**Product:** gantry palletizer for filled sacks, with its own infeed conveyor

**Who and why**
- Feed, seed and fertiliser packing plants still stack 50 kg sacks by hand. They want one machine at the end of the line.
- About 60 machines a year, built to order. Mid-priced: cost matters, but not above reliability.

**The work**
- Woven sacks, 50 kg, about 800 × 500 × 140 mm. Rated payload 80 kg.
- At least 300 sacks an hour, even to the farthest place in the stack.
- Six sacks a layer, alternate layers crossed, on the floor, up to 1,200 mm high.
- Sacks arrive lengthwise at 600 mm above the floor, up to 60 mm off line and lumpy. They must be centred and levelled before stacking.
- A forklift takes the stack from the front or from the end away from the infeed.

**The site**
- Floor area 5.0 × 3.5 m, including the stack and all motion; headroom 2,900 mm. The control cabinet stands elsewhere.
- Machine mass up to 1,300 kg. Concrete floor; anchoring is allowed.
- Supply: 380 V three-phase, 50 Hz, 6 kW in all; compressed air up to 0.8 MPa.
- Dusty hall, two shifts a day.

**Safety and service**
- If the mains fails, horizontal motion stops within 250 mm, nothing sinks and no sack is dropped.
- Parts that touch a sack while it is lifted must not rust or shed paint.
- One person can reach enclosed drives without lifting gear.
- Other end tooling must fit: ISO 9409-1-100-6-M8 face.

## Design

**What the stack asks for**

Six sacks a layer, two by three, make a block of 1,600 × 1,500 mm. With alternate layers crossed, the sack centres spread over 1,000 mm in both directions, and the head must turn 90 degrees. The pick point lies beside the stack, so the long axis needs about 2 m. I take strokes of 2,000 along the machine (X), 1,100 outward (Y) and 1,400 vertically (Z), with half a turn each way at the head (R).

A portal with four legs would be stiff, but its front legs stand where the forklift comes in. I put everything on one upright frame behind the stack instead: a column travels along it, a cantilever arm rises on the column, and the head runs along the arm. The front and the far end stay open. The price is overhang. I estimate 209 kg for the column, 192 for the arm with its saddle, 13 for the carriage and 61 for the gripper. With 80 kg of payload, 555 kg moves along X and 346 kg along Z.

At full reach this tips the column with about 5.7 kNm. Two X rails 1,709 mm apart turn that into 3.3 kN outward on the upper rail and inward on the lower. Rails 300 mm apart would see 19 kN. The frame itself also wants to fall forward. Front outriggers long enough to hold it with a margin would reach into the forklift's way at the open end, so each foot runs 430 mm back and takes four M16 anchors. With the column at one end, these carry roughly 4 kN each.

**An arm with a gap down its middle**

A single tube would put the turning head beside it and twist it. Two 150 × 100 × 4 tubes with a 70 mm gap let the 55 mm turning shaft hang between them. At full reach the root carries about 4.5 kNm; the pair's section modulus is 131 cm³, so the stress is 34 MPa. The loaded head, 1,510 N at 1.81 m from the root, bends the tubes by 2.2 mm. Sacks don't mind that.

**Driving the axes**

X: a 4.8 Nm servo through 10:1 onto 76.4 mm pulleys gives 48 / 0.0382 = 1,257 N, about 1,180 after losses, at 1.2 m/s. One belt at the bottom would let a raised arm rack the column. A vertical 35 mm shaft therefore drives two 50 mm belts, one low and one high. The lower belt arm slides 10 mm in its slots, more than a tooth pitch, to bring the belts into step.

Z: the load is 346 × 9.81 = 3.4 kN. A 15 Nm servo on a 40 × 20 ball screw gives about 4.2 kN at 0.5 m/s. A counterweight would allow a smaller motor, but it adds some 266 kg to X. On a mains failure the X brake gives 8 × 10 / 0.0382 = 2,090 N, which stops 555 kg from full speed in 190 mm. With the counterweight that becomes 280 mm, past the limit. So there is none, and the 20 Nm Z brake holds about twice the load's torque. The screw hangs from its upper bearing, so the load pulls it straight.

Y: 2.4 Nm through 10:1 gives about 590 N for 154 kg. Its brake alone stops it in about 130 mm.

R: a 25:1 reducer and a 24:96 gear pair give 110 Nm at 180 degrees a second. I offset the motor with gears so that the shaft stays hollow, with a 28 mm bore for the air hose and valve cable. Peak torque is held to 200 Nm, because 200 / 0.072 / cos 20° = 2,960 N on the pinion, and the reducer's bearings take 3,200. Without a brake the head would coast on when the mains fails. The motor's brake of 1.5 Nm gives 1.5 × 100 = 150 Nm, under that limit. Gripper, full payload and rotor come to about 11 kgm². At full speed they carry ½ × 11 × 3.14² = 54 J and stop in 54 / 150 = 0.36 rad, which is 170 mm at the corner of a sack, 472 mm out.

Hydraulic buffers end X and Y. X brings ½ × 555 × 1.2² = 400 J plus 59 J of drive work, against 500 J rated. But at the drive's peak of 3,500 N the work is 175 J, which makes 575, so X needs larger buffers before release.

**Picking up a soft sack**

Suction leaks through woven cloth, and a side clamp lets 50 kg of grain slump. I use two combs of six tines that swing in under the sack. The rollers are 76 mm at a pitch of 127, which leaves gaps of 51 for 16 mm tines. Tines, jaw parts and press plate are 304 stainless, uncoated.

Each jaw closes with a 63 mm cylinder. At 0.6 MPa that is about 1,750 N on an effective lever of 93 mm, or 163 Nm. With half the payload and half the press force on the tine tips, a jaw needs (392 + 375) × 0.145 = 111 Nm; with braking I estimate 154. That margin is thin. Both jaws need 80 mm cylinders, which give 163 × (80/63)² = 263 Nm, 1.7 times the need; their room and pivots have to be worked out. End locks hold the jaws without air once they are fully shut.

The gripper bolts to an ISO 9409-1-100-6-M8 flange.

**Getting the sack level and on line**

The raised press plate hangs 745 mm above the floor and a 140 mm sack on the rollers reaches 725, so lumps matter. A driven belt presses from above with about 400 N of its own weight. It rests 120 mm over the rollers and can lift by 5 degrees, about 43 mm. Two side guides narrow from 660 mm to about 520.

**Making sixty a year**

Sixty a year pays for no dies. Frame, column, arm and conveyor are sawn hollow sections and laser-cut S235, welded and powder-coated. Welding pulls such frames out of true, so the rails sit on flat bars that are milled together afterwards, each with a shoulder to push the rail against. This needs a mill that takes the whole weldment. Saddle, carriage and gripper deck are machined 6061, which keeps the moving parts light. The X shaft and the turning shaft are C45, and the gears 42CrMo4, not hardened. Guides, screw, belts, servos, reducers, cylinders and the drum motor are bought.

Cables and air for the column, arm and head pass through three drag chains, one for each straight axis. An earth conductor goes to frame, column, arm and conveyor, so no guide has to carry fault current alone.

**Putting it together**

The frame is anchored and levelled first, then gets its rails, vertical shaft and X belts. The column comes with its screw fitted and hangs on the X blocks, and the belts are clamped to it. Saddle, arm, head and gripper follow, then the cover and the last two chains. The conveyor comes last, set so that the tines enter the roller gaps. One side of the arm cover is a door of about 10 kg with two handles, hung on keyholes. Behind it are the Y belt and both arm drives.

**Check against the brief**

- Payload 80 kg: met by the drives, missed by the jaws. With 6% in hand they fall short until they have the 80 mm cylinders, to be tested. The model that follows still has those of 63 mm, and it can't be released with them.
- Rate: for the farthest low place X and Y together travel 2 × 2,160 mm at 1.0 m/s (4.3 s), while the head turns, and Z about 2,160 mm at 0.5 m/s (4.3 s). With some 1.6 s for gripping and releasing and 1.2 s for speeding up and slowing down, that is 11.4 s, or 315 an hour. That is 5% over the 300 asked, on estimated times, so it isn't shown yet: the ramps have to be worked out from the drives' forces, and the cycle timed.
- Stack: met. The nearest centres lie 10 mm inside the strokes. At the top of travel the swinging tines clear 1,436 mm.
- Infeed: height 600, met. Off line: 80 mm caught, met. Levelling: to be tested. No end stop halts the sack at the pick point; the rollers stop on a photocell's signal, and how closely is to be tested.
- Forklift access: nothing stands before the stack or beyond its far end, met. The fence and light curtain aren't in the model yet and have to leave that way open.
- Floor: about 4.27 × 3.12 m with the gripper turning, jaws open, at full reach, met. Height 2,600 mm, met.
- Mass: first estimated at 950 kg; adding up the pieces gives nearer 1,090. Both are inside the limit; to be weighed.
- Supply: motor ratings add up to 5.57 kW at the shafts, before losses and controls. With losses, all at full power would pass 6 kW, so the controller has to cap what they draw together; the cap is to be worked out, then measured. Air is regulated to 0.6 MPa, met.
- Mains failure: 190 mm on X, 130 on Y and 170 on R, at the corner of a sack, once the brakes grip. Each millisecond of brake delay adds 1.2 mm on X and 1.5 at the corner, so both have about 50 ms in hand; to be tested. Axes that run together add their paths, and X and R at full speed would make 360 mm. When more than one of X, Y and R runs, the controller therefore holds X and Y to 1.0 m/s along their common path and R to 90 degrees a second. That makes 132 + 43 = 175 mm, with about 40 ms in hand. The conveyor's motors have no brakes, so a sack's coasting on the rollers has to be worked out, and brakes added if it passes 250 mm. Z is held once its brake grips; how far it sinks before that has to be worked out from the brake's delay. Once the air is dumped, an open jaw and the raised press plate would sink, so the valves of the jaw and press cylinders sit on pilot-operated check blocks, which trap the air at any stroke when the supply goes and can be vented by hand. The press plate hangs with 43 N on 1,055 mm², which takes 0.04 MPa of the 0.6 trapped; an open jaw pulls with about 190 N on 2,800 mm², or 0.07 MPa. Trapped air leaks, so how long they hold is to be tested. The jaws lock only at full stroke, and a full 500 mm sack may hold them short of it, so the tines have to be set wider and a safe hold on the sack tested. Rod clamps would make the cylinders longer, and the press has only 20 mm above the sack.
- No paint on gripping parts: met, they are bare 304. The press plate's four screws, whose heads touch the sack, are stainless A2. Damp chloride fertiliser can pit both, so rust stays open: if the buyer packs it, they must become 316L and A4. Tool face: six M8 on 100 mm, spigot 125 h8, bore 63 H7, met. Service access: a 10 kg door, met.
- Dust and two shifts: the guides have wipers, and the ball nut has one at each end; life is to be worked out, also for the arm's root welds, and tested. At 200 Nm the flanks of the head's gears see about 900 MPa, too much for unhardened steel in the long run, so they have to be hardened.
- Cost: not costed; the parts have to be priced before release.

Some weak spots are unsolved. Beside a sack already in place, the jaws must open above it, so the new sack drops about 190 mm; the buyer has yet to say whether his sacks bear that. The tines stand 494 mm apart inside, so a full 500 mm sack is squeezed slightly until they are set wider. A sack thicker than about 155 mm touches the screw heads under the raised press plate, which has to hang higher. The side guides' brackets stand 15 mm inward over the guides, where a bulging sack can catch; they have to end flush.

design.py (build123d, millimetres) builds the pieces and their assembly, and ends with product, the parts list, where each made piece names the folder of its shop programs. Its other words: bodies: what moves as one, the first standing still; joins: how the copies of a body hold; joints: a tree, each at 0 in the pose drawn; stops: copies that meet at the end of a range; loops: pins that close a linkage; couples: gears, screws, belts and cables; cables: drawn only; order: each copy with the way it comes from, and how far; show: about six seconds of the product at work; stands: false if it is held, hung or bolted down; mounted: what a wall, door or bench holds; slings: cloth or cord fast to two bodies; yearly: how many are made in a year; spec: the ratings, loads, sizes and flows of such a product; drives: what moves each axis; tools: tool points with their payload; tolerances: datums, sizes and fits that matter, by piece. Part 1 of 6:

FILE: design.py
"""Coordinate bag palletizer: side frame, travelling column, rising arm, turning fork gripper and pick conveyor."""

import math
from collections import defaultdict, namedtuple
from contextlib import contextmanager
from functools import cache

from build123d import *


UP, DOWN, LEFT, RIGHT, FRONT, BACK = (0, 0, 1), (0, 0, -1), (-1, 0, 0), (1, 0, 0), (0, -1, 0), (0, 1, 0)
SIDES = (-1, 1)
ORIGIN = (0, 0, 0)


def grid(across, along, at=(0, 0)):
    """The four corners of a hole pattern."""
    return [(at[0] + i * across / 2, at[1] + k * along / 2) for i in SIDES for k in SIDES]


def ring(circle, count, start=0, at=(0, 0)):
    """Points on a bolt circle."""
    turns = [math.radians(start + 360 * k / count) for k in range(count)]
    return [(at[0] + circle / 2 * math.cos(t), at[1] + circle / 2 * math.sin(t)) for t in turns]


# ---------------------------------------------------------------- standard sizes
PITCH = {4: 0.7, 5: 0.8, 6: 1, 8: 1.25, 10: 1.5, 12: 1.75, 16: 2}
CLEAR = {4: 4.5, 5: 5.5, 6: 6.6, 8: 9, 10: 11, 12: 13.5, 16: 17.5}
COUNTERBORE = {5: (10, 5.5), 6: (11, 6.5), 8: (14.5, 8.5), 10: (18, 11), 12: (20, 13)}
CAP_HEAD = {5: (8.5, 4), 6: (10, 5), 8: (13, 6), 10: (16, 8), 12: (18, 10)}  # ISO 4762: head, key
BUTTON_HEAD = {4: (7.6, 2.2, 2.5), 5: (9.5, 2.75, 3), 6: (10.5, 3.3, 4), 8: (14, 4.4, 5), 10: (17.5, 5.5, 6)}  # ISO 7380: head, height, key
THIN_NUT = {6: (10, 3), 8: (13, 4), 12: (18, 6), 16: (24, 8)}  # ISO 4035: across flats, height
LOW_HEAD, HEAD_FLANGE = (8, 0.9), (9.4, 0.8)  # M4, across and high: an ultra-low head, and the flange of ISO 7380-2
RIVET_NUT = {5: (7, 10, 6), 6: (9, 12, 7)}  # hole, length as set, length of thread
KEYS = {14: (5, 2), 16: (5, 2), 19: (6, 2.5), 20: (6, 2.5), 22: (6, 2.5)}  # DIN 6885 by shaft: width, height above it
BEARINGS = {"6002": (15, 32, 9), "6005": (25, 47, 12), "6205": (25, 52, 15)}
EDGE_BREAK = 0.3  # large plates, panels, trays and open tube ends are brushed by hand before the coat; small plates are tumbled
LEAD_IN, KEY_PLAY, BEARING_GRIP, JOURNAL_GRIP, VENT, CABLE_HOLE, HOSE_HOLE, LEAD_HOLE = 0.5, 0.3, 0.02, 0.01, 7, 60, 24, 12

Tube = namedtuple("Tube", "w h wall")
Guide = namedtuple("Guide", "name rail_w rail_h pitch screw sunk height block_w block_l across along block_screw thread length seat_w")
X_GUIDE = Guide("HGH30CA", 28, 26, 80, 8, 12, 45, 60, 98, 40, 40, 8, 10, 2840, 40)
Z_GUIDE = Guide("HGW35CC", 34, 29, 80, 8, 12, 48, 100, 112, 82, 62, 10, 14, 2120, 45)
Y_GUIDE = Guide("HGH25CA", 23, 22, 60, 6, 9, 40, 48, 84, 35, 35, 6, 8, 1420, 35)
RAIL_END, SEAT_BAR = 20, 15  # a rail seat is a flat bar, milled after welding down to a datum shoulder and left bare

Servo = namedtuple("Servo", "side length flange pilot circle screw shaft shaft_l rotor")
X_SERVO = Servo(100, 165, 10, 95, 115, 8, 19, 45, 50)
Z_SERVO = Servo(130, 250, 12, 110, 145, 8, 22, 55, 65)
Y_SERVO = Servo(80, 160, 8, 70, 90, 6, 19, 35, 40)
R_SERVO = Servo(60, 145, 7, 50, 70, 5, 14, 30, 35)
Reducer = namedtuple("Reducer", "body length pilot pilot_l circle screw flange shaft shaft_l servo ratio")
X_REDUCER = Reducer(96, 56, 90, 30, 130, 8, 150, 22, 36, X_SERVO, 10)
Y_REDUCER = Reducer(80, 110, 80, 18, 100, 6, 0, 22, 38, Y_SERVO, 10)  # taper roller bearings, 5500 N at mid-shaft against the belt's 3540
R_REDUCER = Reducer(60, 100, 50, 18, 70, 5, 0, 16, 32, R_SERVO, 25)  # taper roller bearings, 3200 N at mid-shaft against the teeth's 2960
REDUCER_FLANGE_T, CLAMP_BELOW, SUN_D = 10, 16, 8

# HTD 8M belt drives
PULLEY_TEETH, BELT_PITCH, PULLEY_D, PULLEY_RIM_D, BELT_BACK = 30, 8, 75, 83, 2.4
X_BELT_W, Y_BELT_W, BELT_LIFT, SLEEVE_OVER = 50, 30, 53, (13, 4.5)
BELT_OUT = PULLEY_D / 2 + BELT_BACK
DEGREES_PER_MM = 360 / (PULLEY_TEETH * BELT_PITCH)
CLAMP_L, CLAMP_T, CLAMP_SPACING, CLAMP_HOLES = 66, 12, 70, 40
CLAMP_SPAN = CLAMP_SPACING + CLAMP_L
SLIDE_W, SLIDE_T, SLIDE_ENDS, SLIDE_SCREWS, SLIDE_TRAVEL = 36, 15, (-80, 66), (-55, 52), 10
JACK_X, JACK_T, JACK_W, JACK_H, NUT_BAR = -90, 15, 28, 20, (140, 30, 10)

# Ends of the X and Y strokes. A slow-down switch lies more than a braking distance inside each end (X 113, Y 61 from full speed),
# a limit switch just past it, and then a hydraulic buffer that takes full speed, full load and the rated drive force (X 470 J, Y 130 J).
Buffer = namedtuple("Buffer", "thread stroke proud tail head nut")
X_BUFFER = Buffer(36, 50, 20, 103, (25, 12), (46, 10))
Y_BUFFER = Buffer(25, 25, 12, 85, (20, 10), (32, 8))
Stop = namedtuple("Stop", "long wide high axis")
X_STOP, Y_STOP = Stop(80, 50, 60, 36), Stop(60, 40, 80, 60)
BUFFER_PITCH, OVERRUN, X_SLOW, Y_SLOW = 1.5, 5, 150, 100
SWITCH_D, SWITCH_L, SWITCH_GAP, SWITCH_PAST = 12, 76, 2.5, 2  # inductive switch M12 x 1; a limit switch sits just past the range
FLAT_SWITCH, FLAT_SWITCH_SCREWS, FLAT_SWITCH_PLAY, FLAT_SWITCH_SUNK, FLAT_SWITCH_PLUG = (50, 20, 12), (14, 30), 6, 4, 62  # along it from the spot that senses
STOP_BOX, STOP_BOX_EARS, STOP_BOX_PORT, STOP_CONTACTS = (56, 50, 70), 94, 25, 28
EARTH_BOSS = (16, 10)

# ---------------------------------------------------------------- frame
FRAME_L, FRAME_D, FRAME_H = 2880, 250, 1900
POST, TOP_BEAM, LOW_BEAM = Tube(150, FRAME_D, 4), Tube(FRAME_D, 100, 4), Tube(FRAME_D, 200, 4)
MID_POST, MID_POST_AT = Tube(100, 50, 2), (1605, 222)
POST_X = (POST.w / 2, FRAME_L - POST.w / 2)
BEAM_UNDER = FRAME_H - TOP_BEAM.h
FOOT_T, FOOT_L, ANCHORS = 15, 430, grid(100, 100, (0, 350))  # M16 anchors
CAP_T, CAP_H, FASCIA_T, FASCIA_H = 3, 160, 2, 115
SEAT_T, SEAT_OVER, POST_VENT, POST_VENT_AT = 12, 10, 16, (87, 1513)
X_RAIL_Z, X_RAIL_START = (165, 1874), 20
X_RANGE = (-2000, 0)
PILLOW_Z, PILLOW_H, PILLOW_HOLES, PILLOW_FOOT = (330, 1000, 1660), 47.6, 127, 18  # UCP207
PILLOW_PAD = (170, 50, 16)
SHAFT_X, SHAFT_Y, SHAFT_D, SHAFT_Z = POST.w + PILLOW_PAD[2] + PILLOW_H, 152, 35, (213, 1838)
X_BELT_Z = (LOW_BEAM.h + BELT_LIFT, BEAM_UNDER - BELT_LIFT)
X_IDLER = 2650
PIN_D, PULLEY_PIN_AT, COUPLING_PIN_Z = 8, 40, 1822
X_COUPLING_Z, X_COUPLING_L, X_COUPLING_D, COUPLING_SCREW_IN = 1807, 74, 65, 15
REDUCER_SEAT, REDUCER_SEAT_T = 170, 12
DUCT, DUCT_Y, DUCT_X, DUCT_SCREW_Y = Tube(40, 50, 2), 8, (30, 2850), 18
DUCT_SCREWS, DUCT_PORTS, DUCT_PORT_D = range(120, 2850, 660), (480, 2600), 32
DUCT_HOLE, X_TRAY_FLOAT = 6, 4  # wide holes in the duct and slots in the tray let each screw lie 1 and 2 off its place
X_TRAY_X, X_TRAY_W, X_TRAY_H, TRAY_T, X_TRAY_SCREWS = (160, 2720), 96, 45, 3, range(250, 2400, 500)
BOX, BOX_Z, BOX_EARS, AIR_UNIT_Z, AIR_UNIT_EARS = (130, 110, 260), 520, 290, 950, 90
CHAIN_PORT, SWITCH_PORT, FRAME_STOP_Z = (52, 238), (80, 1775), 1300  # y and z of the cable holes in the right post, and its stop button

# ---------------------------------------------------------------- column; x from its centre
COLUMN_X = 2620
UPRIGHT, UPRIGHT_X, UPRIGHT_Z = Tube(80, 120, 3), 205, (50, 2215)
COLUMN_W, COLUMN_GAP = 2 * UPRIGHT_X + UPRIGHT.w, 2 * UPRIGHT_X - UPRIGHT.w
X_BLOCK_X, X_PLATE_T, X_PLATE_Z = 125, 16, ((50, 270), (1740, 2040))
X_PLATE_Y = -SEAT_T - X_GUIDE.height
UPRIGHT_BACK = X_PLATE_Y - X_PLATE_T
UPRIGHT_FRONT = UPRIGHT_BACK - UPRIGHT.h
Z_RAIL_Y, Z_RAIL_START = UPRIGHT_FRONT - SEAT_T, 70
Z_RANGE = (-480, 920)
SCREW_Y, SCREW_D, SCREW_LEAD, JOURNAL_D, SCREW_END_D = -201, 40, 20, 30, 22
SCREW_Z, SCREW_THREAD_Z = (425, 2280), (466, 2082)
SUPPORT_H, SUPPORT_HOLES, SUPPORT_BASE = 51, 102, 78  # BK30 and BF30
FLOATING_Z, FLOATING_L, FIXED_Z, FIXED_L, FIXED_ROWS = 450, 32, 2104.5, 45, 23
CROSS_H, CROSS_T, STOP_RING, STOP_RING_GAP = 120, 16, (66, 30), 2
TOP_PLATE, STOOL_PAD = (500, 190, 15), (130, 20)
STOOL_D, STOOL_BORE, STOOL_SPIGOT, STOOL_SPIGOT_L, STOOL_CIRCLE = 115, 62, 72, 4, 93
STOOL_FOOT_H, STOOL_H, MOTOR_PLATE_T, MOTOR_RECESS = 37, 43, 20, 5
STOOL_Z = UPRIGHT_Z[1] + TOP_PLATE[2] + STOOL_PAD[1]
Z_MOTOR_Z = STOOL_Z + STOOL_FOOT_H + STOOL_H + MOTOR_PLATE_T
Z_COUPLING_Z, Z_COUPLING_L, Z_COUPLING_D = 2250, 76, 55
Z_SWITCH_X, Z_HOME, SWITCH_TAB, SWITCH_TAB_Y = 135, 1980, (50, 40, 6), -182
Z_TRAY_X, Z_TRAY_Y, Z_TRAY_LIP, Z_TRAY_Z, Z_TRAY_T = -420, -86, 40, 400, 2
Z_DUCT, Z_DUCT_Y, Z_DUCT_Z, Z_DUCT_SCREWS = Tube(30, 50, 2), -120, 460, range(560, 2215, 520)
BRACKET_X, BRACKET_T, BRACKET_SCREWS, YOKE_LUG = -95, 6, (-43, 0, 43), (CLAMP_SPAN + 2, 60, 16)
BELT_ARM_Z, BELT_ARM_T, BELT_ARM_SCREWS = (265, 1698), 20, (-54, -18, 18, 54)
BELT_ARM_SET, PHASE_TRAVEL = -60, BELT_PITCH + 2  # the arms are cranked, to clear the idlers; the lower one slides in slots, to bring the belts in step
BELT_PLATE_Z, BELT_PLATE_T = (-41, 59), 10  # from the middle of the belt
STRIKER_X, STRIKER_Y = -35, 33  # on the upper belt arm
STRIKER = (60, 30, BEAM_UNDER - FLAT_SWITCH[2] - SWITCH_GAP - BELT_ARM_Z[1] - BELT_ARM_T / 2)
X_STRIKES = [COLUMN_X + BRACKET_X + STRIKER_X + end + side * STRIKER[0] / 2 for end, side in zip(X_RANGE, SIDES)]
X_SWITCH_X = sorted(x + side * past for x, side in zip(X_STRIKES, SIDES) for past in (SWITCH_PAST, -X_SLOW))

# ---------------------------------------------------------------- arm; x from the column's centre
SADDLE_W, SADDLE_H, SADDLE_T, SADDLE_Z, Z_BLOCK_SPACING = 560, 436, 19, 1025, 300
SADDLE_BACK = Z_RAIL_Y - Z_GUIDE.height
Z_SWITCH_Z = (SADDLE_Z + Z_RANGE[0] - SADDLE_H / 2 - SWITCH_PAST, Z_HOME, SADDLE_Z + Z_RANGE[1] + SADDLE_H / 2 + SWITCH_PAST)
NUT_D, NUT_L, NUT_FLANGE, NUT_CIRCLE, NUT_Z = 63, 100, (93, 70, 14), 78, 1020  # DIN 69051 form B
NUT_HOLES = [p for start in (15, 45, 135, 165) for p in ring(NUT_CIRCLE, 2, start)]
HOUSING, HOUSING_HOLES, HOUSING_DOWELS = (120, 90, 55), (98, 30), (-25, 25)  # two dowels carry the lift
DOWEL_POSITION = 0.02  # the zone in which each of their holes lies
ROOT_W, ROOT_Z, ROOT_T = 400, (925, 1240), 20
ROOT_BOLTS = [(x, z) for x in (-120, -40, 40, 120) for z in (955, 1215)]
ROOT_DOWELS, DOWEL_D = [(-90, 1150), (90, 1150)], 10
ROOT_Y = SADDLE_BACK - SADDLE_T - ROOT_T
ARM_TUBE, ARM_TUBE_X, ARM_UNDER, ARM_TIP, TIP_T, TIP_SLOT_H = Tube(150, 100, 4), 110, 1000, -2359, 6, 68
ARM_TOP, ARM_HALF = ARM_UNDER + ARM_TUBE.h, ARM_TUBE_X + ARM_TUBE.w / 2
EDGE_TUBE, COVER_ROOT = Tube(25, 50, 2), -462
COVER_HALF = ARM_HALF + EDGE_TUBE.w
COVER_T, COVER_Z, COVER_NOSE, COVER_CHAMFER, COVER_REAR_Z = 1.5, (1102, 1550), -2385, (262, 230), 1250
COVER_SLOT_Y, COVER_SLOT_Z, COVER_SCREW_Z, COVER_SCREW_PITCH = (-2065, -855), (1358, 1456), 1112, 430
LUG_W, LUG_FOOT, LUG_H, LUG_T, COVER_LUG_SCREW, NOSE_LUG_Z = 40, 28, 30, 3, 18, 150  # the far side is a service door
KEYHOLE, KEYHOLE_DROP, HANDLE, HANDLE_Y, HANDLE_Z = 11, 12, (120, 12, 50), 350, 1330  # the door hangs on its upper screws
GUSSET_X, GUSSET_T, TOP_GUSSET, LOW_GUSSET = 165, 8, (150, 130), (200, 70)
LEDGE_X, LEDGE_Y, LEDGE_Z = -291, -380, (1056, 1090)
PLUG_Y, PLUG_Z, PLUG_D = (-845, -1856), 1030, 20  # plugged vents of the left tube
Y_SEAT_T, Y_RAIL_START = 10, -840
Y_RANGE = (-60, 1040)
Y_BELT_X, Y_BELT_Z, Y_DRIVE_Y, Y_IDLER_Y = 160, 1212, -640, -2286
IDLER_FOOT_T, IDLER_POST = 20, (40, 30)
Y_PLATE_Z, Y_PLATE_T, Y_PLATE_X, Y_PLATE_L, PILLAR_D = 1240, 10, (-118, 48), 150, 25
Y_PILLARS = [(x, side * 62) for x in (-100, 0) for side in SIDES]
Y_STOP_X, Y_SWITCH_X = -155, -72

# ---------------------------------------------------------------- head; x and y from the turning axis
HEAD_Y = -1060
CARRIAGE, Y_BLOCK_Y = (330, 260, 20), 85
CARRIAGE_Z = ARM_TOP + Y_SEAT_T + Y_GUIDE.height
CARRIAGE_TOP = CARRIAGE_Z + CARRIAGE[2]
DOG, DOG_SCREWS = (16, 60, CARRIAGE_Z - ARM_TOP - FLAT_SWITCH[2] - SWITCH_GAP), (-20, 20)
Y_SWITCH_Y = sorted(HEAD_Y - end - side * (DOG[1] / 2 + past) for end, side in zip(Y_RANGE, SIDES) for past in (SWITCH_PAST, -Y_SLOW))
SLEW, SLEW_SPLIT, SLEW_CIRCLES, SLEW_SUNK, SLEW_RELIEF = (55, 120, 15), 85, (65, 105), 8, 92  # crossed-roller ring RU85
SLEW_TOP = CARRIAGE_TOP - SLEW_SUNK + SLEW[2]
R_SHAFT_BORE, R_SHAFT_FLANGE, R_SHAFT_SPIGOT, R_SHAFT_END, R_SHAFT_CIRCLE = 28, (78, 8), 45, 980, 43
R_DOWEL_D, R_DOWEL = 6, ring(R_SHAFT_CIRCLE, 1, 30)[0]
MODULE, WHEEL_TEETH, PINION_TEETH, BACKLASH, GEAR_W = 1.5, 96, 24, 0.08, 20
GEAR_Z, GEAR_CENTRES = SLEW_TOP + R_SHAFT_FLANGE[1], MODULE * (WHEEL_TEETH + PINION_TEETH) / 2
PINION_HUB, PINION_SCREW_Z = (30, 12), -6.5  # the hub is below, so that the teeth lie close to the bearings
BRIDGE_Z, BRIDGE, STANDOFF_D, STANDOFFS = 1216, (134, 104, 10), 16, grid(110, 40, (0, 5))
BRIDGE_Y, HOME_AT, HOME_HOLE = -10, (-44, 38), 11
BELT_BLOCK, BELT_BLOCK_SCREWS = (20, CLAMP_SPAN, 72), (-35, 35)
BELT_BLOCK_X = Y_BELT_X - BELT_OUT - BELT_BLOCK[0] / 2
MAST_Y, MAST_W, MAST_T, MAST_H, MAST_SCREWS = 90, 80, 10, 300, 60
CHAIN_ARM_Z, CHAIN_ARM_W, CHAIN_ARM_H, CHAIN_ARM_X, CHAIN_ARM_BORE, CHAIN_ARM_HOLES = 1408, 46, 76, -217, 34, grid(30, 56)
FLANGE_D, FLANGE_T, FLANGE_RECESS = 250, 26, 5
FLANGE_BOSS, FLANGE_BORE, FLANGE_CIRCLE = (125, 6), (63, 6), 100  # ISO 9409-1-100-6-M8: 125 h8, 63 H7
DECK_SEAT, DECK_RECESS = FLANGE_BOSS[0] + 0.1, 4  # the gripper's milled recess slips over the standard's spigot
FLANGE_Z = R_SHAFT_END + FLANGE_RECESS - FLANGE_T - FLANGE_BOSS[1]

# ---------------------------------------------------------------- gripper
DECK, DECK_WINDOWS, DECK_WINDOW, DECK_BORE = (524, 520, 16), grid(250, 320), (190, 130), 60
DECK_TOP = FLANGE_Z + DECK_RECESS
DECK_UNDER = DECK_TOP - DECK[2]
PIVOT_Y, PIVOT_Z, JAW_OPEN = 200, 870, 60
CHEEK_T, CHEEK_W, CHEEK_H, CHEEK_CORNER, CHEEK_SCREWS = 16, 490, 138, 42, (-180, -60, 60, 180)
CHEEK_X, CHEEK_BORE = DECK[0] / 2 - CHEEK_T, 40
JAW_SHAFT_D, LEVER_SQUARE, LEVER_X, LEVER_T, LEVER_L, LEVER_LEAN = 30, 20, 303, 16, 101, 17
TINE_D, TINES, TINE_OUT, TINE_TOP, TINE_DROP, TINE_L, TINE_R, TINE_CHAMFER = 16, 6, 55, 65, 315, 200, 32, 2
JAW_PLATE_T, JAW_PLATE_Z, JAW_WINDOW, JAW_ARM_T = 5, (60, 190), (70, 60), 10
RAM_PIVOT, RAM_BORE, RAM_STROKE, RAM_SIDE, RAM_BODY = (222, 48), 63, 100, 75, (32, 253)  # ISO 15552; 163 N m on a shut jaw, against 154 from load, press and braking
RAM_EYE, RAM_CLEVIS, RAM_PIN = 40, 32, 16  # rear eye MP4 and rod clevis AP2: at this bore both take a 16 pin
RAM_COLLAR = LEVER_X - RAM_EYE / 2 - DECK[0] / 2
PRESS_X, PRESS_BODY, PRESS_HOLES, PRESS_HEAD, PRESS_STROKE = 95, (54, 120, 169), (30, 104), 22, 125
PRESS_PLATE = (280, 240, 5)
VALVES_X, VALVES, VALVE_CHECKS, VALVE_SCREWS = -140, (80, 130, 86), 30, 110

# ---------------------------------------------------------------- conveyor
BED_X, BED_Y, BED_T, BED_Z, BED_SKIRT = (2290, 4240), (-1545, -684), 3, (175, 465), 135
BED_W, BED_MID = BED_Y[1] - BED_Y[0], sum(BED_Y) / 2
NEAR_TOP, FINGER_W, END_T, SILL = 515, 50, 2, Tube(20, 40, 2)
ROLLERS, ROLLER_PITCH, ROLLER_Z, ROLLER_D, ROLLER_WALL, ROLLER_Y = 14, 127, 547, 76, 2, (-1478, -692)
ROLLER_X = [COLUMN_X + (k - 2) * ROLLER_PITCH for k in range(ROLLERS)]
TINE_X = [(k - (TINES - 1) / 2) * ROLLER_PITCH for k in range(TINES)]
AXLE_D, AXLE_SEAT_IN, CAP_RIM, CAP_PLUG, ROLLER_SEAT = 17, 9, 4, 20, 73
ROLLER_PIN, ROLLER_PIN_IN, ROLLER_PIN_HOLE = (4, 12), 10, 15
SPROCKET_TEETH, SPROCKET_D, SPROCKET_NECK, SPROCKET_ROWS = 14, 57, 45, (-1506, -1527)  # ISO 606 08B
HANGER_W, HANGER_DROP, HANGER_T, HANGER_SCREWS = 76, 47, 6, (18, 55)
HANGER_STRIP = (40, 6)
LEG, LEG_X, LEG_Z, LEG_CAP_T, TIE, TIE_Z = Tube(60, 60, 3), (2500, 4110), 36, 10, Tube(40, 40, 3), 170
LEG_HOLES, LEG_HOLE_D, PLUG_WELD_D, LEG_PLUG_WELD = (55, 110), 10, 14, (4124, 382)
GEARMOTOR_DROP, GEARMOTOR_Y, GEARMOTOR_HOLES, GEARMOTOR_PILOT, GEARMOTOR_PLATE = 254, -1491, 96, 66, (126, 150, 8)
CHAIN_TAKE_UP = 10
STALK_X, STALK, STALK_Z, STALK_HOLES = [ROLLER_X[k] + ROLLER_PITCH / 2 for k in (2, 9)], (40, 250, 6), 410, (71, 93)
EYE_ASIDE, EYE_Z = 32, 638  # the beam passes beside the open tines
INFEED_X, INFEED_Z = 4065, 600
GUARD_T, GUARD_W, GUARD_R, GUARD_CORNER, GUARD_Z = 1.5, 50, 39, 22, 500  # the black guard over the chains; the open tines stay 22 from it
GUARD_CREST, GUARD_NOTCH_PLAY, GUARD_SCREWS, GUARD_SPACER = 47, 3, ((2658, 400), (3586, 380)), 12
SIDE_GUIDE, GUIDE_X, GUIDE_MOUTH, GUIDE_THROAT, GUIDE_OVER = (20, 30), (ROLLER_X[8] + ROLLER_PITCH / 2, 4200), 340, 278, (100, 15)  # they lead the sack onto the gripper's axis
GUIDE_BRACKET, GUIDE_FOOT, GUIDE_TRAVEL, FAR_BRACKET_Z = (40, 5), (190, 470, 510), 30, 420
MAST_TUBE, GALLOWS_Z, GALLOWS_HOLES, GALLOWS_STOP_Z = Tube(60, 60, 2), 1290, (240, 360, 480), 1150
PRESS_GAP, PRESS_LIFT = 120, 5  # the pressing belt rests this far over the rollers with 400 N of its own weight, and a sack may lift it by so many degrees
DRUM_D, DRUM_WALL, DRUM_L, DRUM_DISC_T, DRUM_AXLE_D = 219, 3, 670, 22, 30
PRESS_BELT_W, PRESS_BELT_T, BELT_STRIP = 700, 3, (13, 8)  # a guide strip along each edge runs beside the drums' ends
DRUM_AT = (3670, ROLLER_Z + ROLLER_D / 2 + PRESS_GAP + PRESS_BELT_T + DRUM_D / 2)
DRUM_SPAN, DRUM_SLOPE, DRUM_TAKE_UP = 520, 22, 30  # the arms swing about the upper drum
DRUM_ARM_Y, DRUM_ARM_W, DRUM_ARM_T, DRUM_ARM_TAIL, DRUM_BUSH = 358, 70, 6, 95, (32, 44, 5)
DRUM_SHAFT_D, DRUM_FLATS = 40, 30
DRUM_END_PLAY = 1.2  # on each side, between the flange of a bush and its pad
DRUM_LUG, DRUM_LUG_GAP, DRUM_STOPS = (15, 30, 16), 20, (-130, 70)  # a screw on each arm sets tension and track, and two on each pad set the swing
SACK, STACK_AT = (800, 500, 140), (1130, -1510)

# ---------------------------------------------------------------- drag chains: straights, and bends as (radius, degrees)
Chain = namedtuple("Chain", "high wide pitch runs")
X_CHAIN = Chain(40, 84, 62, (1235, (130, 176.4), 914.7, (2000, 3.6), 130))
Z_CHAIN = Chain(40, 90, 62, (1340, (140, 180), 660))
Y_CHAIN = Chain(30, 60, 56, (1400, (100, 166.5), 480, (900, 13.5), 150))
CHAIN_WALL, CHAIN_FOOT = 1.6, 28  # links as one thin-walled piece
X_CHAIN_START, Z_CHAIN_START, Y_CHAIN_START = 2600, 470, -520
END_LINK, END_LINK_T, END_LINK_PLAY, END_PIN_IN, END_LINK_SCREWS, END_COMB = (-24, 60), 4, 0.5, 12, (14, 34), (14, 6)  # along the chain from its end
Z_BRACKET_T, Y_BRACKET_T, Z_END_SCREWS, Z_END_SCREW_Z = 4, 3, (-430, -455), 1070
Z_CHAIN_X, Y_CHAIN_X = (x - t - END_LINK_T - END_LINK_PLAY for x, t in ((LEDGE_X, Z_BRACKET_T), (CHAIN_ARM_X, Y_BRACKET_T)))


# ================================================================ features
def on_xy(points, z):
    return [(x, y, z) for x, y in points]


def on_xz(points, y):
    return [(x, y, z) for x, z in points]


def on_yz(points, x):
    return [(x, y, z) for y, z in points]


def facing(point, way):
    return Plane(point, z_dir=way).location


def both(size):
    return -size / 2, size / 2


def block(x, y, z, mode=Mode.ADD):
    """A box between three pairs of limits."""
    with Locations((min(x), min(y), min(z))):
        Box(*(abs(b - a) for a, b in (x, y, z)), align=Align.MIN, mode=mode)


def rounds(points, way, d, length, mode=Mode.ADD):
    with Locations(*[facing(p, way) for p in points]):
        Cylinder(d / 2, length, align=(Align.CENTER, Align.CENTER, Align.MIN), mode=mode)


def disc(d, z0, z1, mode=Mode.ADD):
    rounds([(0, 0, z0)], UP, d, z1 - z0, mode)


def holes(points, way, d, depth):
    rounds(points, way, d, depth, Mode.SUBTRACT)


def slots(plane, points, d, travel, depth, rotation=0):
    with BuildSketch(plane) as outlines:
        with Locations(*points):
            SlotCenterToCenter(travel, d, rotation=rotation)
    extrude(outlines.sketch, depth, dir=plane.z_dir, mode=Mode.SUBTRACT)


def sunk_holes(points, way, screw, depth):
    """Clearance holes, counterbored for ISO 4762 heads."""
    holes(points, way, CLEAR[screw], depth)
    holes(points, way, *COUNTERBORE[screw])


def seats(points, way, d, depth):
    """Bores that take a pilot or a bearing, with a lead-in."""
    holes(points, way, d, depth)
    with Locations(*[facing(p, way) for p in points]):
        Cone(d / 2 + LEAD_IN, d / 2, LEAD_IN, align=(Align.CENTER, Align.CENTER, Align.MIN), mode=Mode.SUBTRACT)


def blind_threads(points, way, d, depth):
    """Tapped to depth, drilled four pitches further."""
    holes(points, way, d, depth)
    holes(points, way, d - PITCH[d], depth + 4 * PITCH[d])


def hollow_section(tube, plane, length):
    with BuildSketch(plane) as section:
        RectangleRounded(tube.w, tube.h, 2 * tube.wall)
        RectangleRounded(tube.w - 2 * tube.wall, tube.h - 2 * tube.wall, tube.wall, mode=Mode.SUBTRACT)
    extrude(section.sketch, length, dir=plane.z_dir)


def slab(w, h, t, corner=3, at=(0, 0), plane=Plane.XY, mode=Mode.ADD):
    """A rectangle with round corners, t thick."""
    with BuildSketch(plane) as outline:
        with Locations(at):
            RectangleRounded(w, h, corner) if corner else Rectangle(w, h)
    extrude(outline.sketch, t, dir=plane.z_dir, mode=mode)


def prism(corners, t, plane=Plane.XY, corner=0):
    with BuildSketch(plane) as outline:
        Polygon(*corners, align=None)
        if corner:
            fillet(outline.vertices(), corner)
    extrude(outline.sketch, t, dir=plane.z_dir)


def turned(profile):
    """Revolves (diameter, z) points about Z."""
    with BuildSketch(Plane.XZ) as half:
        Polygon(*[(d / 2, z) for d, z in profile], align=None)
    revolve(half.sketch, Axis.Z)


def stepped(*steps, z=0, lead=LEAD_IN):
    """The outline of (diameter, length) steps from z up, with both ends chamfered: outward if lead is negative."""
    points = []
    for d, length in steps:
        points += [(d, z), (d, z + length)]
        z += length
    (d0, z0), (d1, z1) = points[0], points[-1]
    return [(d0 - 2 * lead, z0), (d0, z0 + abs(lead)), *points[1:-1], (d1, z1 - abs(lead)), (d1 - 2 * lead, z1)]


Round = namedtuple("Round", "outside inside")


def bush(outside, inside=None, z=0):
    return Round(stepped(*outside, z=z), stepped(*inside, z=z, lead=-LEAD_IN) if inside else None)


def revolved(shape):
    axis = [(0, shape.outside[0][1]), (0, shape.outside[-1][1])]
    turned(shape.outside + (shape.inside or axis)[::-1])


Fold = namedtuple("Fold", "path t radius plane width")


def folded(fold):
    """Sheet bent along a path of its middle plane, with the given inner radius."""
    path, half = [Vector(p) for p in fold.path], fold.t / 2
    ways = [(b - a).normalized() for a, b in zip(path, path[1:])]
    normals = [Vector(-w.Y, w.X) for w in ways]
    mitres = [normals[0], *((a + b) / (1 + a.dot(b)) for a, b in zip(normals, normals[1:])), normals[-1]]
    with BuildSketch(fold.plane) as section:
        Polygon(*[p + m * half for p, m in zip(path, mitres)], *[p - m * half for p, m in zip(path, mitres)][::-1], align=None)
        for p, m, a, b in zip(path[1:], mitres[1:], ways, ways[1:]):
            inward = m * math.copysign(half, a.cross(b).Z)
            for corner, radius in ((p + inward, fold.radius), (p - inward, fold.radius + fold.t)):
                fillet(section.vertices().sort_by_distance(corner)[0], radius)
    extrude(section.sketch, fold.width, dir=fold.plane.z_dir)


def break_edges(t, size):
    """Chamfers both rims of every cut face of a sheet that is t thick; size 0 leaves it as cut."""
    def across(edge):
        return abs(edge.length - t) < 0.001

    if size:
        cut_faces = faces().filter_by(lambda face: any(map(across, face.edges())))
        chamfer(cut_faces.edges().filter_by(across, reverse=True), size)


def break_ends(axis):
    """Chamfers the sawn ends of a tube, inside and out."""
    chamfer(faces().filter_by(axis).edges(), EDGE_BREAK)


def keyed(d, z0, z1, mode=Mode.ADD):
    """A shaft end with its key on +X, or the bore that takes it."""
    (wide, high), play = KEYS[d], KEY_PLAY * (mode == Mode.SUBTRACT)
    disc(d, z0, z1, mode)
    block((0, d / 2 + high + play), both(wide), (z0, z1), mode)


def hexagon(flats, z0, z1, mode=Mode.ADD):
    with BuildSketch(Plane.XY.offset(z0)) as outline:
        RegularPolygon(flats / 2, 6, major_radius=False)
    extrude(outline.sketch, z1 - z0, mode=mode)


def involute_teeth(teeth, width):
    """Cuts the gaps of a spur gear from z = 0 up; a tooth stands on +X."""
    pitch_r = MODULE * teeth / 2
    base, tip, root = pitch_r * math.cos(math.radians(20)), pitch_r + MODULE, pitch_r - 1.25 * MODULE

    def unwound(r):
        angle = math.acos(min(base / r, 1))
        return math.tan(angle) - angle

    def flank(r, tooth, side):
        angle = 2 * math.pi * tooth / teeth + side * ((math.pi * MODULE / 2 - BACKLASH) / (2 * pitch_r) + unwound(pitch_r) - unwound(r))
        return r * math.cos(angle), r * math.sin(angle)

    radii = (max(base, root), pitch_r, tip + 0.2)
    with BuildSketch(mode=Mode.PRIVATE) as gap:
        with BuildLine():
            for tooth, side in ((0, 1), (1, -1)):
                ThreePointArc(*[flank(r, tooth, side) for r in radii])
                if base > root:
                    Line(flank(root, tooth, side), flank(base, tooth, side))
            Line(flank(radii[-1], 0, 1), flank(radii[-1], 1, -1))
            RadiusArc(flank(root, 0, 1), flank(root, 1, -1), -root)
        make_face()
    with PolarLocations(0, teeth):
        add(extrude(gap.sketch, width, dir=UP, mode=Mode.PRIVATE), mode=Mode.SUBTRACT)


# ================================================================ bought parts
@cache
def make_cap_screw(d, length):
    head, key = CAP_HEAD[d]
    with BuildPart() as screw:
        turned([(0, -length), (d - 1.2, -length), (d, 0.6 - length), (d, 0), (head, 0), (head, 0.9 * d), (head - 0.2 * d, d), (0, d)])
        hexagon(key, 0.45 * d, d, Mode.SUBTRACT)
    return screw.part


@cache
def make_button_screw(d, length):
    head, high, key = BUTTON_HEAD[d]
    with BuildPart() as screw:
        turned([(0, -length), (d - 1.2, -length), (d, 0.6 - length), (d, 0), (head, 0), (head, 0.15 * high), (0.85 * head, 0.55 * high), (0.5 * head, high), (0, high)])
        hexagon(key, 0.3 * high, high, Mode.SUBTRACT)
    return screw.part


@cache
def make_set_screw(d, length):
    with BuildPart() as screw:
        turned([(0, -length), (d - 1.2, -length), (d, 0.6 - length), (d, 0), (0, 0)])
        hexagon(d / 2, -min(0.4 * length, d), 0, Mode.SUBTRACT)
    return screw.part


@cache
def make_low_screw(d, length):
    head, high = LOW_HEAD
    with BuildPart() as screw:
        turned([(0, -length), (d - 0.8, -length), (d, 0.4 - length), (d, 0), (head, 0), (head, high / 2), (head - high, high), (0, high)])
        hexagon(d / 2, -high, high, Mode.SUBTRACT)
    return screw.part


@cache
def make_flanged_screw(d, length):
    with BuildPart() as screw:
        add(make_button_screw(d, length))
        disc(HEAD_FLANGE[0], 0, HEAD_FLANGE[1])
    return screw.part


@cache
def make_rivet_nut(d, wall):
    hole, length, thread = RIVET_NUT[d]
    with BuildPart() as nut:  # as set; its thin head is not drawn
        disc(hole, -length, 0)
        disc(hole + 2, -wall - 1, -wall)
        holes([ORIGIN], DOWN, d + 0.4, length - thread)
        holes([ORIGIN], DOWN, d, length)
    return nut.part


@cache
def make_gearmotor_nut():
    with BuildPart() as nut:
        hexagon(13, 0, 6.8)
        disc(11.5, 0, 9.2)
        holes([ORIGIN], UP, 8, 9.2)
    return nut.part


@cache
def make_thin_nut(d):
    with BuildPart() as nut:
        hexagon(THIN_NUT[d][0], 0, THIN_NUT[d][1])
        holes([ORIGIN], UP, d, THIN_NUT[d][1])
    return nut.part


@cache
def make_washer(bore, outside, t):
    with BuildPart() as washer:
        disc(outside, 0, t)
        holes([ORIGIN], UP, bore, t)
    return washer.part


@cache
def make_dowel(d, length):
    with BuildPart() as dowel:
        turned([(0, 0), *stepped((d, length), lead=d / 10), (0, length)])
    return dowel.part


@cache
def make_bearing_ring(size, outer):
    bore, outside, wide = BEARINGS[size]
    split = bore + 0.32 * (outside - bore)
    with BuildPart() as race:
        turned([*stepped((outside, wide), lead=0.3), (split + 0.6, wide), (split + 0.6, 0)] if outer else [(bore, 0), (split, 0), (split, wide), (bore, wide)])
    return race.part


def rail_holes(guide):
    return [(x, 0) for x in range(RAIL_END, guide.length, guide.pitch)]


def rail_outline(guide, play=0):
    w, h = guide.rail_w / 2 + play, guide.rail_h
    half = [(w, 0), (w, 0.3 * h), (w - 3, 0.42 * h), (w - 3, 0.62 * h), (w, 0.74 * h), (w, h - 2 + play), (w - 2, h + play)]
    return half + [(-y, z) for y, z in half[::-1]]


@cache
def make_rail(guide):
    with BuildPart() as rail:
        prism(rail_outline(guide), guide.length, Plane.YZ)
        holes(on_xy(rail_holes(guide), guide.rail_h), DOWN, CLEAR[guide.screw], guide.rail_h)
        holes(on_xy(rail_holes(guide), guide.rail_h), DOWN, guide.screw * 1.8, guide.sunk)
    return rail.part


def block_holes(guide, at=(0, 0)):
    return grid(guide.along, guide.across, at)


@cache
def make_guide_block(guide):
    body_w, body_l = min(guide.block_w, 2.1 * guide.rail_w), 0.75 * guide.block_l
    with BuildPart() as runner:
        block(both(guide.block_l), both(body_w - 2), (7, guide.height - 2))  # end caps and wipers
        block(both(body_l), both(body_w), (6, guide.height))
        block(both(body_l), both(guide.block_w), (guide.height - guide.thread, guide.height))
        rounds([(guide.block_l / 2, 0, guide.height - 9)], RIGHT, 7, 1.5)  # grease port
        with BuildSketch(Plane.YZ):
            Polygon(*rail_outline(guide, 0.05), align=None)
        extrude(amount=guide.block_l, both=True, mode=Mode.SUBTRACT)
        holes(on_xy(block_holes(guide), guide.height), DOWN, guide.block_screw, guide.thread)
    return runner.part


def plug_z(servo):
    """Heights of the power plug and of the encoder plug."""
    return 0.72 * servo.length, 0.92 * servo.length


def plug_x(servo):
    return servo.side / 2 + 0.3 * servo.side


@cache
def make_servo(servo):
    side, length = servo.side, servo.length
    with BuildPart() as motor:
        slab(side - 4, side - 4, 0.86 * length, side / 20)
        for x, y in grid(side, side):  # room for the screws and the driver
            block(sorted((x, x - math.copysign(0.2 * side, x))), sorted((y, y - math.copysign(0.2 * side, y))), (0, length), Mode.SUBTRACT)
        slab(side, side, servo.flange, side / 14)
        slab(0.62 * side, 0.62 * side, length, side / 8)  # encoder cap
        disc(servo.pilot, -3, 0)
        for z in plug_z(servo):
            rounds([(0, 0, z)], RIGHT, min(0.15 * length, 26), plug_x(servo))
        holes(on_xy(ring(servo.circle, 4, 45), 0), UP, CLEAR[servo.screw], servo.flange)
        holes([(0, 0, -3)], UP, servo.shaft + 0.1, 0.8 * length)
        holes([(0, 0, 0.15 * length)], UP, servo.rotor + 1, 0.5 * length)
    return motor.part


@cache
def make_servo_rotor(servo):
    with BuildPart() as rotor:
        disc(servo.shaft, -servo.shaft_l, 0.75 * servo.length)
        keyed(servo.shaft, -servo.shaft_l, -8)
        disc(servo.rotor, 0.15 * servo.length + 0.1, 0.65 * servo.length - 0.1)
    return rotor.part


def hub_d(reducer):
    return reducer.servo.shaft + 17


def hub_z(reducer):
    return reducer.length - reducer.servo.shaft_l - 4


@cache
def make_reducer(reducer):
    servo, top = reducer.servo, reducer.length
    with BuildPart() as case:
        disc(reducer.body, 0, top)
        disc(reducer.pilot, -reducer.pilot_l, 0)
        slab(servo.side, servo.side, 24, servo.side / 14, plane=Plane.XY.offset(top - 24))
        if reducer.flange:
            disc(reducer.flange, 0, REDUCER_FLANGE_T)
            holes(on_xy(ring(reducer.circle, 4), 0), UP, CLEAR[reducer.screw], REDUCER_FLANGE_T)
        else:
            slab(reducer.body + 10, reducer.body + 10, 24, 5)
            holes(on_xy(ring(reducer.circle, 4, 45), 0), UP, reducer.screw, 2 * reducer.screw + 3)
        holes([(0, 0, top)], DOWN, servo.pilot, 4)
        holes(on_xy(ring(servo.circle, 4, 45), top), DOWN, servo.screw, 2 * servo.screw + 3)
        disc(hub_d(reducer) + 1, hub_z(reducer) - 0.1, top - 8, Mode.SUBTRACT)
        disc(servo.shaft + 8, top - 8, top, Mode.SUBTRACT)
        disc(0.6 * reducer.body + 1, hub_z(reducer) - 21.1, hub_z(reducer) - 0.9, Mode.SUBTRACT)
        disc(reducer.shaft + 0.1, -reducer.pilot_l, hub_z(reducer), Mode.SUBTRACT)
        holes([(0, 0, top - CLAMP_BELOW)], LEFT, 9, servo.side)  # way to the input hub's screw
    return case.part


@cache
def make_reducer_input(reducer):
    servo, top = reducer.servo, reducer.length
    with BuildPart() as hub:
        disc(hub_d(reducer), hub_z(reducer), top - 8.1)
        disc(SUN_D, hub_z(reducer) - 15, hub_z(reducer))  # sun gear; teeth and planets not drawn
        keyed(servo.shaft, top - servo.shaft_l - 1, top, Mode.SUBTRACT)
        holes([(0, 0, top - CLAMP_BELOW)], LEFT, 5, servo.side)
    return hub.part


@cache
def make_reducer_output(reducer):
    end = -reducer.pilot_l - reducer.shaft_l
    with BuildPart() as shaft:
        disc(0.6 * reducer.body, hub_z(reducer) - 21, hub_z(reducer) - 1)  # planet carrier
        disc(reducer.shaft, end, hub_z(reducer) - 1)
        keyed(reducer.shaft, end, -reducer.pilot_l - 4)
        disc(SUN_D + 0.1, hub_z(reducer) - 15.1, hub_z(reducer), Mode.SUBTRACT)
    return shaft.part


def toothed_rim(belt_w):
    half = belt_w / 2 + 2
    with BuildSketch(Plane.XY.offset(-half)) as teeth:
        Circle(PULLEY_D / 2)
        with PolarLocations(PULLEY_D / 2 - 0.8, PULLEY_TEETH):
            Circle(2.6, mode=Mode.SUBTRACT)
    extrude(teeth.sketch, 2 * half)
    disc(PULLEY_RIM_D, half, half + 2)
    disc(PULLEY_RIM_D, -half - 2, -half)


@cache
def make_x_pulley():
    with BuildPart() as pulley:
        toothed_rim(X_BELT_W)
        disc(60, 0, PULLEY_PIN_AT + 11)
        disc(SHAFT_D, -X_BELT_W, 2 * X_BELT_W, Mode.SUBTRACT)
        holes([(-PULLEY_D, 0, PULLEY_PIN_AT)], RIGHT, PIN_D, 2 * PULLEY_D)
    return pulley.part


Y_PULLEY_SCREW = (-Y_REDUCER.shaft / 2, 0, 0)


@cache
def make_y_pulley():
    with BuildPart() as pulley:
        toothed_rim(Y_BELT_W)
        keyed(Y_REDUCER.shaft, -Y_BELT_W, 2 * Y_BELT_W, Mode.SUBTRACT)
        holes([(0, 0, Y_PULLEY_SCREW[2])], LEFT, 6, PULLEY_D)
    return pulley.part


@cache
def make_idler(belt_w):
    with BuildPart() as wheel:
        toothed_rim(belt_w)
        disc(25.1, -belt_w, belt_w, Mode.SUBTRACT)
        disc(42.2, -belt_w / 2 - 0.05, belt_w / 2 + 0.05, Mode.SUBTRACT)
    return wheel.part


@cache
def make_idler_sleeve(belt_w):
    with BuildPart() as sleeve:
        disc(25, -belt_w / 2 - SLEEVE_OVER[0], belt_w / 2 + SLEEVE_OVER[1])
        disc(42, *both(belt_w))  # its two bearings
        disc(12.5, -belt_w, belt_w, Mode.SUBTRACT)
    return sleeve.part


def loop_band(span, inside, t, z0, z1):
    """A closed band round two wheels, at x = 0 and x = span."""
    with BuildSketch(Plane.XY.offset(z0)) as band:
        with Locations((span / 2, 0)):
            SlotCenterToCenter(span, inside + 2 * t)
            SlotCenterToCenter(span, inside, mode=Mode.SUBTRACT)
    extrude(band.sketch, z1 - z0)


@cache
def make_belt(span, wheel, t, wide):
    with BuildPart() as belt:  # a toothed belt is drawn as its back
        loop_band(span, wheel, t, *both(wide))
    return belt.part


def clamp_holes(belt_w):
    """Screws of the two plates that hold a belt's ends: along the belt and across it."""
    return [p for side in SIDES for p in grid(CLAMP_HOLES, belt_w + 11, (side * CLAMP_SPACING / 2, 0))]


@cache
def make_clamp_plate(belt_w):
    with BuildPart() as plate:
        slab(CLAMP_L, belt_w + 25, CLAMP_T, 1)
        holes(on_xy(grid(CLAMP_HOLES, belt_w + 11), 0), UP, CLEAR[6], CLAMP_T)
    return plate.part


def jaw_coupling(d, length):
    disc(d, 0, length)
    for z in (0.38 * length, 0.58 * length):  # the spider shows between the hubs
        with BuildSketch(Plane.XY.offset(z)) as groove:
            Circle(d)
            Circle(d / 2 - 2, mode=Mode.SUBTRACT)
        extrude(groove.sketch, 2, mode=Mode.SUBTRACT)


@cache
def make_x_coupling():
    with BuildPart() as coupling:
        jaw_coupling(X_COUPLING_D, X_COUPLING_L)
        disc(SHAFT_D, 0, SHAFT_Z[1] - X_COUPLING_Z, Mode.SUBTRACT)
        keyed(X_REDUCER.shaft, X_COUPLING_L / 2, X_COUPLING_L, Mode.SUBTRACT)
        holes([(-X_COUPLING_D, 0, COUPLING_PIN_Z - X_COUPLING_Z)], RIGHT, PIN_D, 2 * X_COUPLING_D)
        holes([(0, 0, X_COUPLING_L - COUPLING_SCREW_IN)], BACK, 8, X_COUPLING_D)
    return coupling.part


Z_COUPLING_SCREWS = [(-SCREW_END_D / 2, 0, COUPLING_SCREW_IN), (-Z_SERVO.shaft / 2, 0, Z_COUPLING_L - COUPLING_SCREW_IN)]


@cache
def make_z_coupling():
    with BuildPart() as coupling:
        jaw_coupling(Z_COUPLING_D, Z_COUPLING_L)
        keyed(SCREW_END_D, 0, SCREW_Z[1] - Z_COUPLING_Z, Mode.SUBTRACT)
        keyed(Z_SERVO.shaft, Z_COUPLING_L / 2 + 5, Z_COUPLING_L, Mode.SUBTRACT)
        holes([(0, 0, z) for _, _, z in Z_COUPLING_SCREWS], LEFT, 8, Z_COUPLING_D)
    return coupling.part


PILLOW_SCREW = (SHAFT_D / 2, 0, 21)


@cache
def make_pillow_block():
    with BuildPart() as housing:  # its foot lies toward -X
        slab(PILLOW_FOOT, 167, 48, 3, (PILLOW_FOOT / 2 - PILLOW_H, 0), Plane.XY.offset(-24))
        block((-PILLOW_H, 0), both(90), both(28))
        disc(92, -14, 14)
        disc(47.1, -30, 30, Mode.SUBTRACT)
        disc(60.2, -9.05, 9.05, Mode.SUBTRACT)
        holes([(-PILLOW_H, side * PILLOW_HOLES / 2, 0) for side in SIDES], RIGHT, 17, PILLOW_FOOT)
    return housing.part


@cache
def make_pillow_insert():
    with BuildPart() as insert:
        disc(47, -17, 26)
        disc(60, -9, 9)
        disc(SHAFT_D, -17, 26, Mode.SUBTRACT)
        holes([(0, 0, PILLOW_SCREW[2])], RIGHT, 8, 30)
    return insert.part


@cache
def make_ball_screw():
    with BuildPart() as screw:  # ball track not drawn
        revolved(bush([(JOURNAL_D, SCREW_THREAD_Z[0] - SCREW_Z[0]), (SCREW_D, SCREW_THREAD_Z[1] - SCREW_THREAD_Z[0]), (JOURNAL_D, 70), (SCREW_END_D, SCREW_Z[1] - SCREW_THREAD_Z[1] - 70)]))
        block((0, SCREW_END_D / 2 + KEYS[SCREW_END_D][1]), both(KEYS[SCREW_END_D][0]), (Z_COUPLING_Z - SCREW_Z[0], SCREW_Z[1] - SCREW_Z[0] - 1))
    return screw.part


@cache
def make_ball_nut():
    with BuildPart() as nut:
        disc(NUT_FLANGE[0], -NUT_FLANGE[2], 0)
        block(both(NUT_FLANGE[0]), both(NUT_FLANGE[1]), both(NUT_L), Mode.INTERSECT)
        disc(NUT_D, 0, NUT_L - NUT_FLANGE[2])
        disc(SCREW_D + 0.1, -NUT_L, NUT_L, Mode.SUBTRACT)
        holes(on_xy(NUT_HOLES, 0), DOWN, CLEAR[8], NUT_FLANGE[2])
    return nut.part


def support_holes(fixed):
    return grid(SUPPORT_HOLES, FIXED_ROWS) if fixed else [(side * SUPPORT_HOLES / 2, 0) for side in SIDES]


@cache
def make_screw_support(fixed):
    length = FIXED_L if fixed else FLOATING_L
    with BuildPart() as housing:  # its foot lies toward +Y
        block(both(128), (SUPPORT_H - SUPPORT_BASE, SUPPORT_H), both(length))
        block(both(76), (-38, 0), both(length))
        disc(SCREW_D + 2.2, -length, length, Mode.SUBTRACT)
        disc(62.1, -length / 2 + 5.95, length / 2 - 5.95, Mode.SUBTRACT)
        sunk_holes(on_xz(support_holes(fixed), SUPPORT_H - SUPPORT_BASE), BACK, 12, SUPPORT_BASE)
    return housing.part

@cache
def make_support_race(fixed):
    length = FIXED_L if fixed else FLOATING_L
    with BuildPart() as race:
        disc(SCREW_D + 2, *both(length))
        disc(62, *both(length - 12))
        disc(JOURNAL_D, -length, length, Mode.SUBTRACT)
    return race.part


@cache
def make_screw_locknut():
    with BuildPart() as nut:
        slab(40, 40, 20, 8)
        disc(JOURNAL_D, 0, 20, Mode.SUBTRACT)
    return nut.part


@cache
def make_slew_ring(outer):
    with BuildPart() as race:
        if outer:
            turned([(SLEW_SPLIT + 0.1, 0), *stepped((SLEW[1], SLEW[2])), (SLEW_SPLIT + 0.1, SLEW[2]), (SLEW_SPLIT + 0.1, 11), (SLEW_SPLIT + 7.1, 7.5), (SLEW_SPLIT + 0.1, 4)])
            sunk_holes(on_xy(ring(SLEW_CIRCLES[1], 8, 22.5), SLEW[2]), DOWN, 5, SLEW[2])
        else:
            turned([(SLEW[0], 0), (SLEW_SPLIT, 0), (SLEW_SPLIT, 4), (SLEW_SPLIT + 7, 7.5), (SLEW_SPLIT, 11), (SLEW_SPLIT, SLEW[2]), (SLEW[0], SLEW[2])])
            holes(on_xy(ring(SLEW_CIRCLES[0], 8), 0), UP, 5, SLEW[2])
    return race.part


@cache
def make_switch():
    with BuildPart() as barrel:  # it senses at z = 0
        revolved(bush([(SWITCH_D, SWITCH_L)]))
    return barrel.part


@cache
def make_flat_switch():
    length, wide, high = FLAT_SWITCH
    screws = [(x, 0) for x in FLAT_SWITCH_SCREWS]
    with BuildPart() as switch:  # it senses upward, over its origin
        slab(length, wide, high, 1, ((length - wide) / 2, 0))
        rounds([(0, 0, high / 2)], RIGHT, 10, FLAT_SWITCH_PLUG)  # M8 socket with its lead's plug
        slots(Plane.XY, screws, CLEAR[4], FLAT_SWITCH_PLAY, high)
        slots(Plane.XY.offset(high - FLAT_SWITCH_SUNK), screws, 8, FLAT_SWITCH_PLAY, FLAT_SWITCH_SUNK)
    return switch.part


def buffer_reach(buffer):
    return buffer.proud + buffer.stroke + buffer.head[1]


@cache
def make_buffer(buffer):
    with BuildPart() as absorber:  # from the face of its stop; body and rod as one piece
        revolved(bush([(buffer.thread, buffer.tail + buffer.proud), (buffer.thread / 3, buffer.stroke), buffer.head], z=-buffer.tail))
    return absorber.part


@cache
def make_buffer_nut(buffer):
    with BuildPart() as nut:
        hexagon(buffer.nut[0], 0, buffer.nut[1])
        holes([ORIGIN], UP, buffer.thread, buffer.nut[1])
    return nut.part


@cache
def make_vent_plug():
    with BuildPart() as plug:
        turned([(0, -8), (PLUG_D, -8), (PLUG_D, 0), (36, 0), (36, 2), (25, 2), (25, 6), (0, 6)])
        hexagon(10, -2, 6, Mode.SUBTRACT)
    return plug.part


@cache
def make_handle():
    span, d, high = HANDLE
    with BuildPart() as handle:
        with BuildLine(Plane.YZ):
            FilletPolyline((-span / 2, 0), (-span / 2, high), (span / 2, high), (span / 2, 0), radius=1.5 * d)
        with BuildSketch():
            with Locations((0, -span / 2)):
                Circle(d / 2)
        sweep()
        holes([(0, y, 0) for y in both(span)], UP, 6, 12)
    return handle.part


STOP_BOX_HOLES = [(0, z) for z in both(STOP_BOX_EARS)]


@cache
def make_stop_box():
    with BuildPart() as box:  # its back lies at y = 0
        slab(STOP_BOX[0], STOP_BOX[2], STOP_BOX[1], 6, plane=Plane.XZ.offset(-STOP_BOX[1]))
        slab(24, STOP_BOX_EARS + 20, 3, 6, plane=Plane.XZ.offset(-3))
        block(both(STOP_BOX[0] - 8), (3, STOP_BOX[1] - 3), both(STOP_BOX[2] - 8), Mode.SUBTRACT)
        holes([ORIGIN], BACK, STOP_BOX_PORT, 3)
        holes([(0, STOP_BOX[1], 0)], FRONT, 22, 3)
        holes(on_xz(STOP_BOX_HOLES, 0), BACK, CLEAR[6], 3)
    return box.part


@cache
def make_stop_button():
    with BuildPart() as button:  # from the lid of its box
        revolved(bush([(30, STOP_CONTACTS - 3), (22, 3), (28, 14), (40, 12)], z=-STOP_CONTACTS))
    return button.part


@cache
def make_grommet(hole, wall):
    with BuildPart() as grommet:
        turned([(hole - 5, -wall - 3), (hole + 3, -wall - 3), (hole + 3, -wall), (hole, -wall), (hole, 0), (hole + 10, 0), (hole + 10, 3), (hole - 5, 3)])
    return grommet.part


def chain_path(chain):
    with BuildLine() as path:
        last = Line((0, 0), (chain.runs[0], 0))
        for run in chain.runs[1:]:
            last = JernArc(last @ 1, last % 1, *run) if isinstance(run, tuple) else Line(last @ 1, last @ 1 + (last % 1) * run)
    return path.wire()


def chain_foot_holes(chain):
    return [(-CHAIN_FOOT, CHAIN_WALL - chain.high / 2 - 1, chain.wide / 2 + side * chain.wide / 4) for side in SIDES]


@cache
def make_drag_chain(chain):
    path, edge = chain_path(chain), chain.high / 2
    count = round(path.length / chain.pitch)
    pins = [path @ (k / count) for k in range(count + 1)]
    links = [Location((a + b) / 2, math.degrees(math.atan2((b - a).Y, (b - a).X))) for a, b in zip(pins, pins[1:])]
    with BuildPart() as links_and_foot:
        with BuildSketch(Plane.YZ):
            with Locations((0, chain.wide / 2)):
                Rectangle(chain.high, chain.wide)
                Rectangle(chain.high - 2 * CHAIN_WALL, chain.wide - 2 * CHAIN_WALL, mode=Mode.SUBTRACT)
        sweep(path=path)
        block((-CHAIN_FOOT - 12, 12), (-edge - 1, CHAIN_WALL - edge - 1), (0, chain.wide))
        holes(chain_foot_holes(chain), FRONT, CLEAR[6], CHAIN_WALL)
        with BuildSketch():
            with Locations(*[link * Pos(0, side * (edge + 3)) for link in links for side in SIDES]):
                Circle(chain.high / 4)  # gaps between the cross bars
            with Locations(*pins[1:-1], path @ 1 - (path % 1) * END_PIN_IN):
                Circle(chain.high / 7)
        extrude(amount=chain.wide, mode=Mode.SUBTRACT)
    return links_and_foot.part


X_CHAIN_Z, Y_CHAIN_Z, Z_CHAIN_Y = LOW_BEAM.h + TRAY_T + 1 + X_CHAIN.high / 2, LEDGE_Z[1] + 1 + Y_CHAIN.high / 2, Z_TRAY_Y - Z_TRAY_T - 1 - Z_CHAIN.high / 2
END_LINK_OUT = END_LINK_PLAY + END_LINK_T


def end_link_holes(chain):
    """Tapped holes on the outside of the floor, and of the cheeks on -Z and +Z."""
    floor = [(sum(END_LINK_SCREWS) / 2, chain.high / 2 + END_LINK_OUT, z) for z in both(chain.wide / 2)]
    return floor, *([(x, 0, side * (chain.wide / 2 + END_LINK_OUT)) for x in END_LINK_SCREWS] for side in SIDES)


@cache
def make_end_link(chain):
    edge, inside, (tooth_l, tooth_w) = chain.high / 2 + END_LINK_PLAY, chain.wide + 2 * END_LINK_PLAY, END_COMB
    floor, _, cheek = end_link_holes(chain)
    with BuildPart() as link:  # from the middle of the chain's end; X leads on, Y is the outside of the bend
        block((END_LINK[0], END_LINK[1] - tooth_l), (-edge, edge + END_LINK_T), both(inside + 2 * END_LINK_T))
        block(END_LINK, (-edge, edge), both(inside), Mode.SUBTRACT)
        for side in SIDES:  # pins in the eyes of the last link
            rounds([(-END_PIN_IN, 0, side * inside / 2)], (0, 0, -side), 2 * chain.high / 7 - 0.2, 4)
        for k in range(-2, 3):  # comb for the cable ties
            z = k * chain.wide / 5
            block((0, END_LINK[1]), (edge, edge + END_LINK_T), (z - tooth_w / 2, z + tooth_w / 2))
            block((END_LINK[1] - 3, END_LINK[1]), (edge, edge + END_LINK_T), (z - tooth_w / 2 - 1.5, z + tooth_w / 2 + 1.5))
        holes(floor, FRONT, 5, END_LINK_T)
        holes(cheek, DOWN, 5, inside + 2 * END_LINK_T)
    return link.part


@cache
def make_duct_plug():
    with BuildPart() as plug:  # its ribs are drawn pressed flat
        slab(DUCT.w, DUCT.h, 4, 2 * DUCT.wall)
        slab(DUCT.w - 2 * DUCT.wall, DUCT.h - 2 * DUCT.wall, 12, DUCT.wall, plane=Plane.XY.offset(-12))
    return plug.part
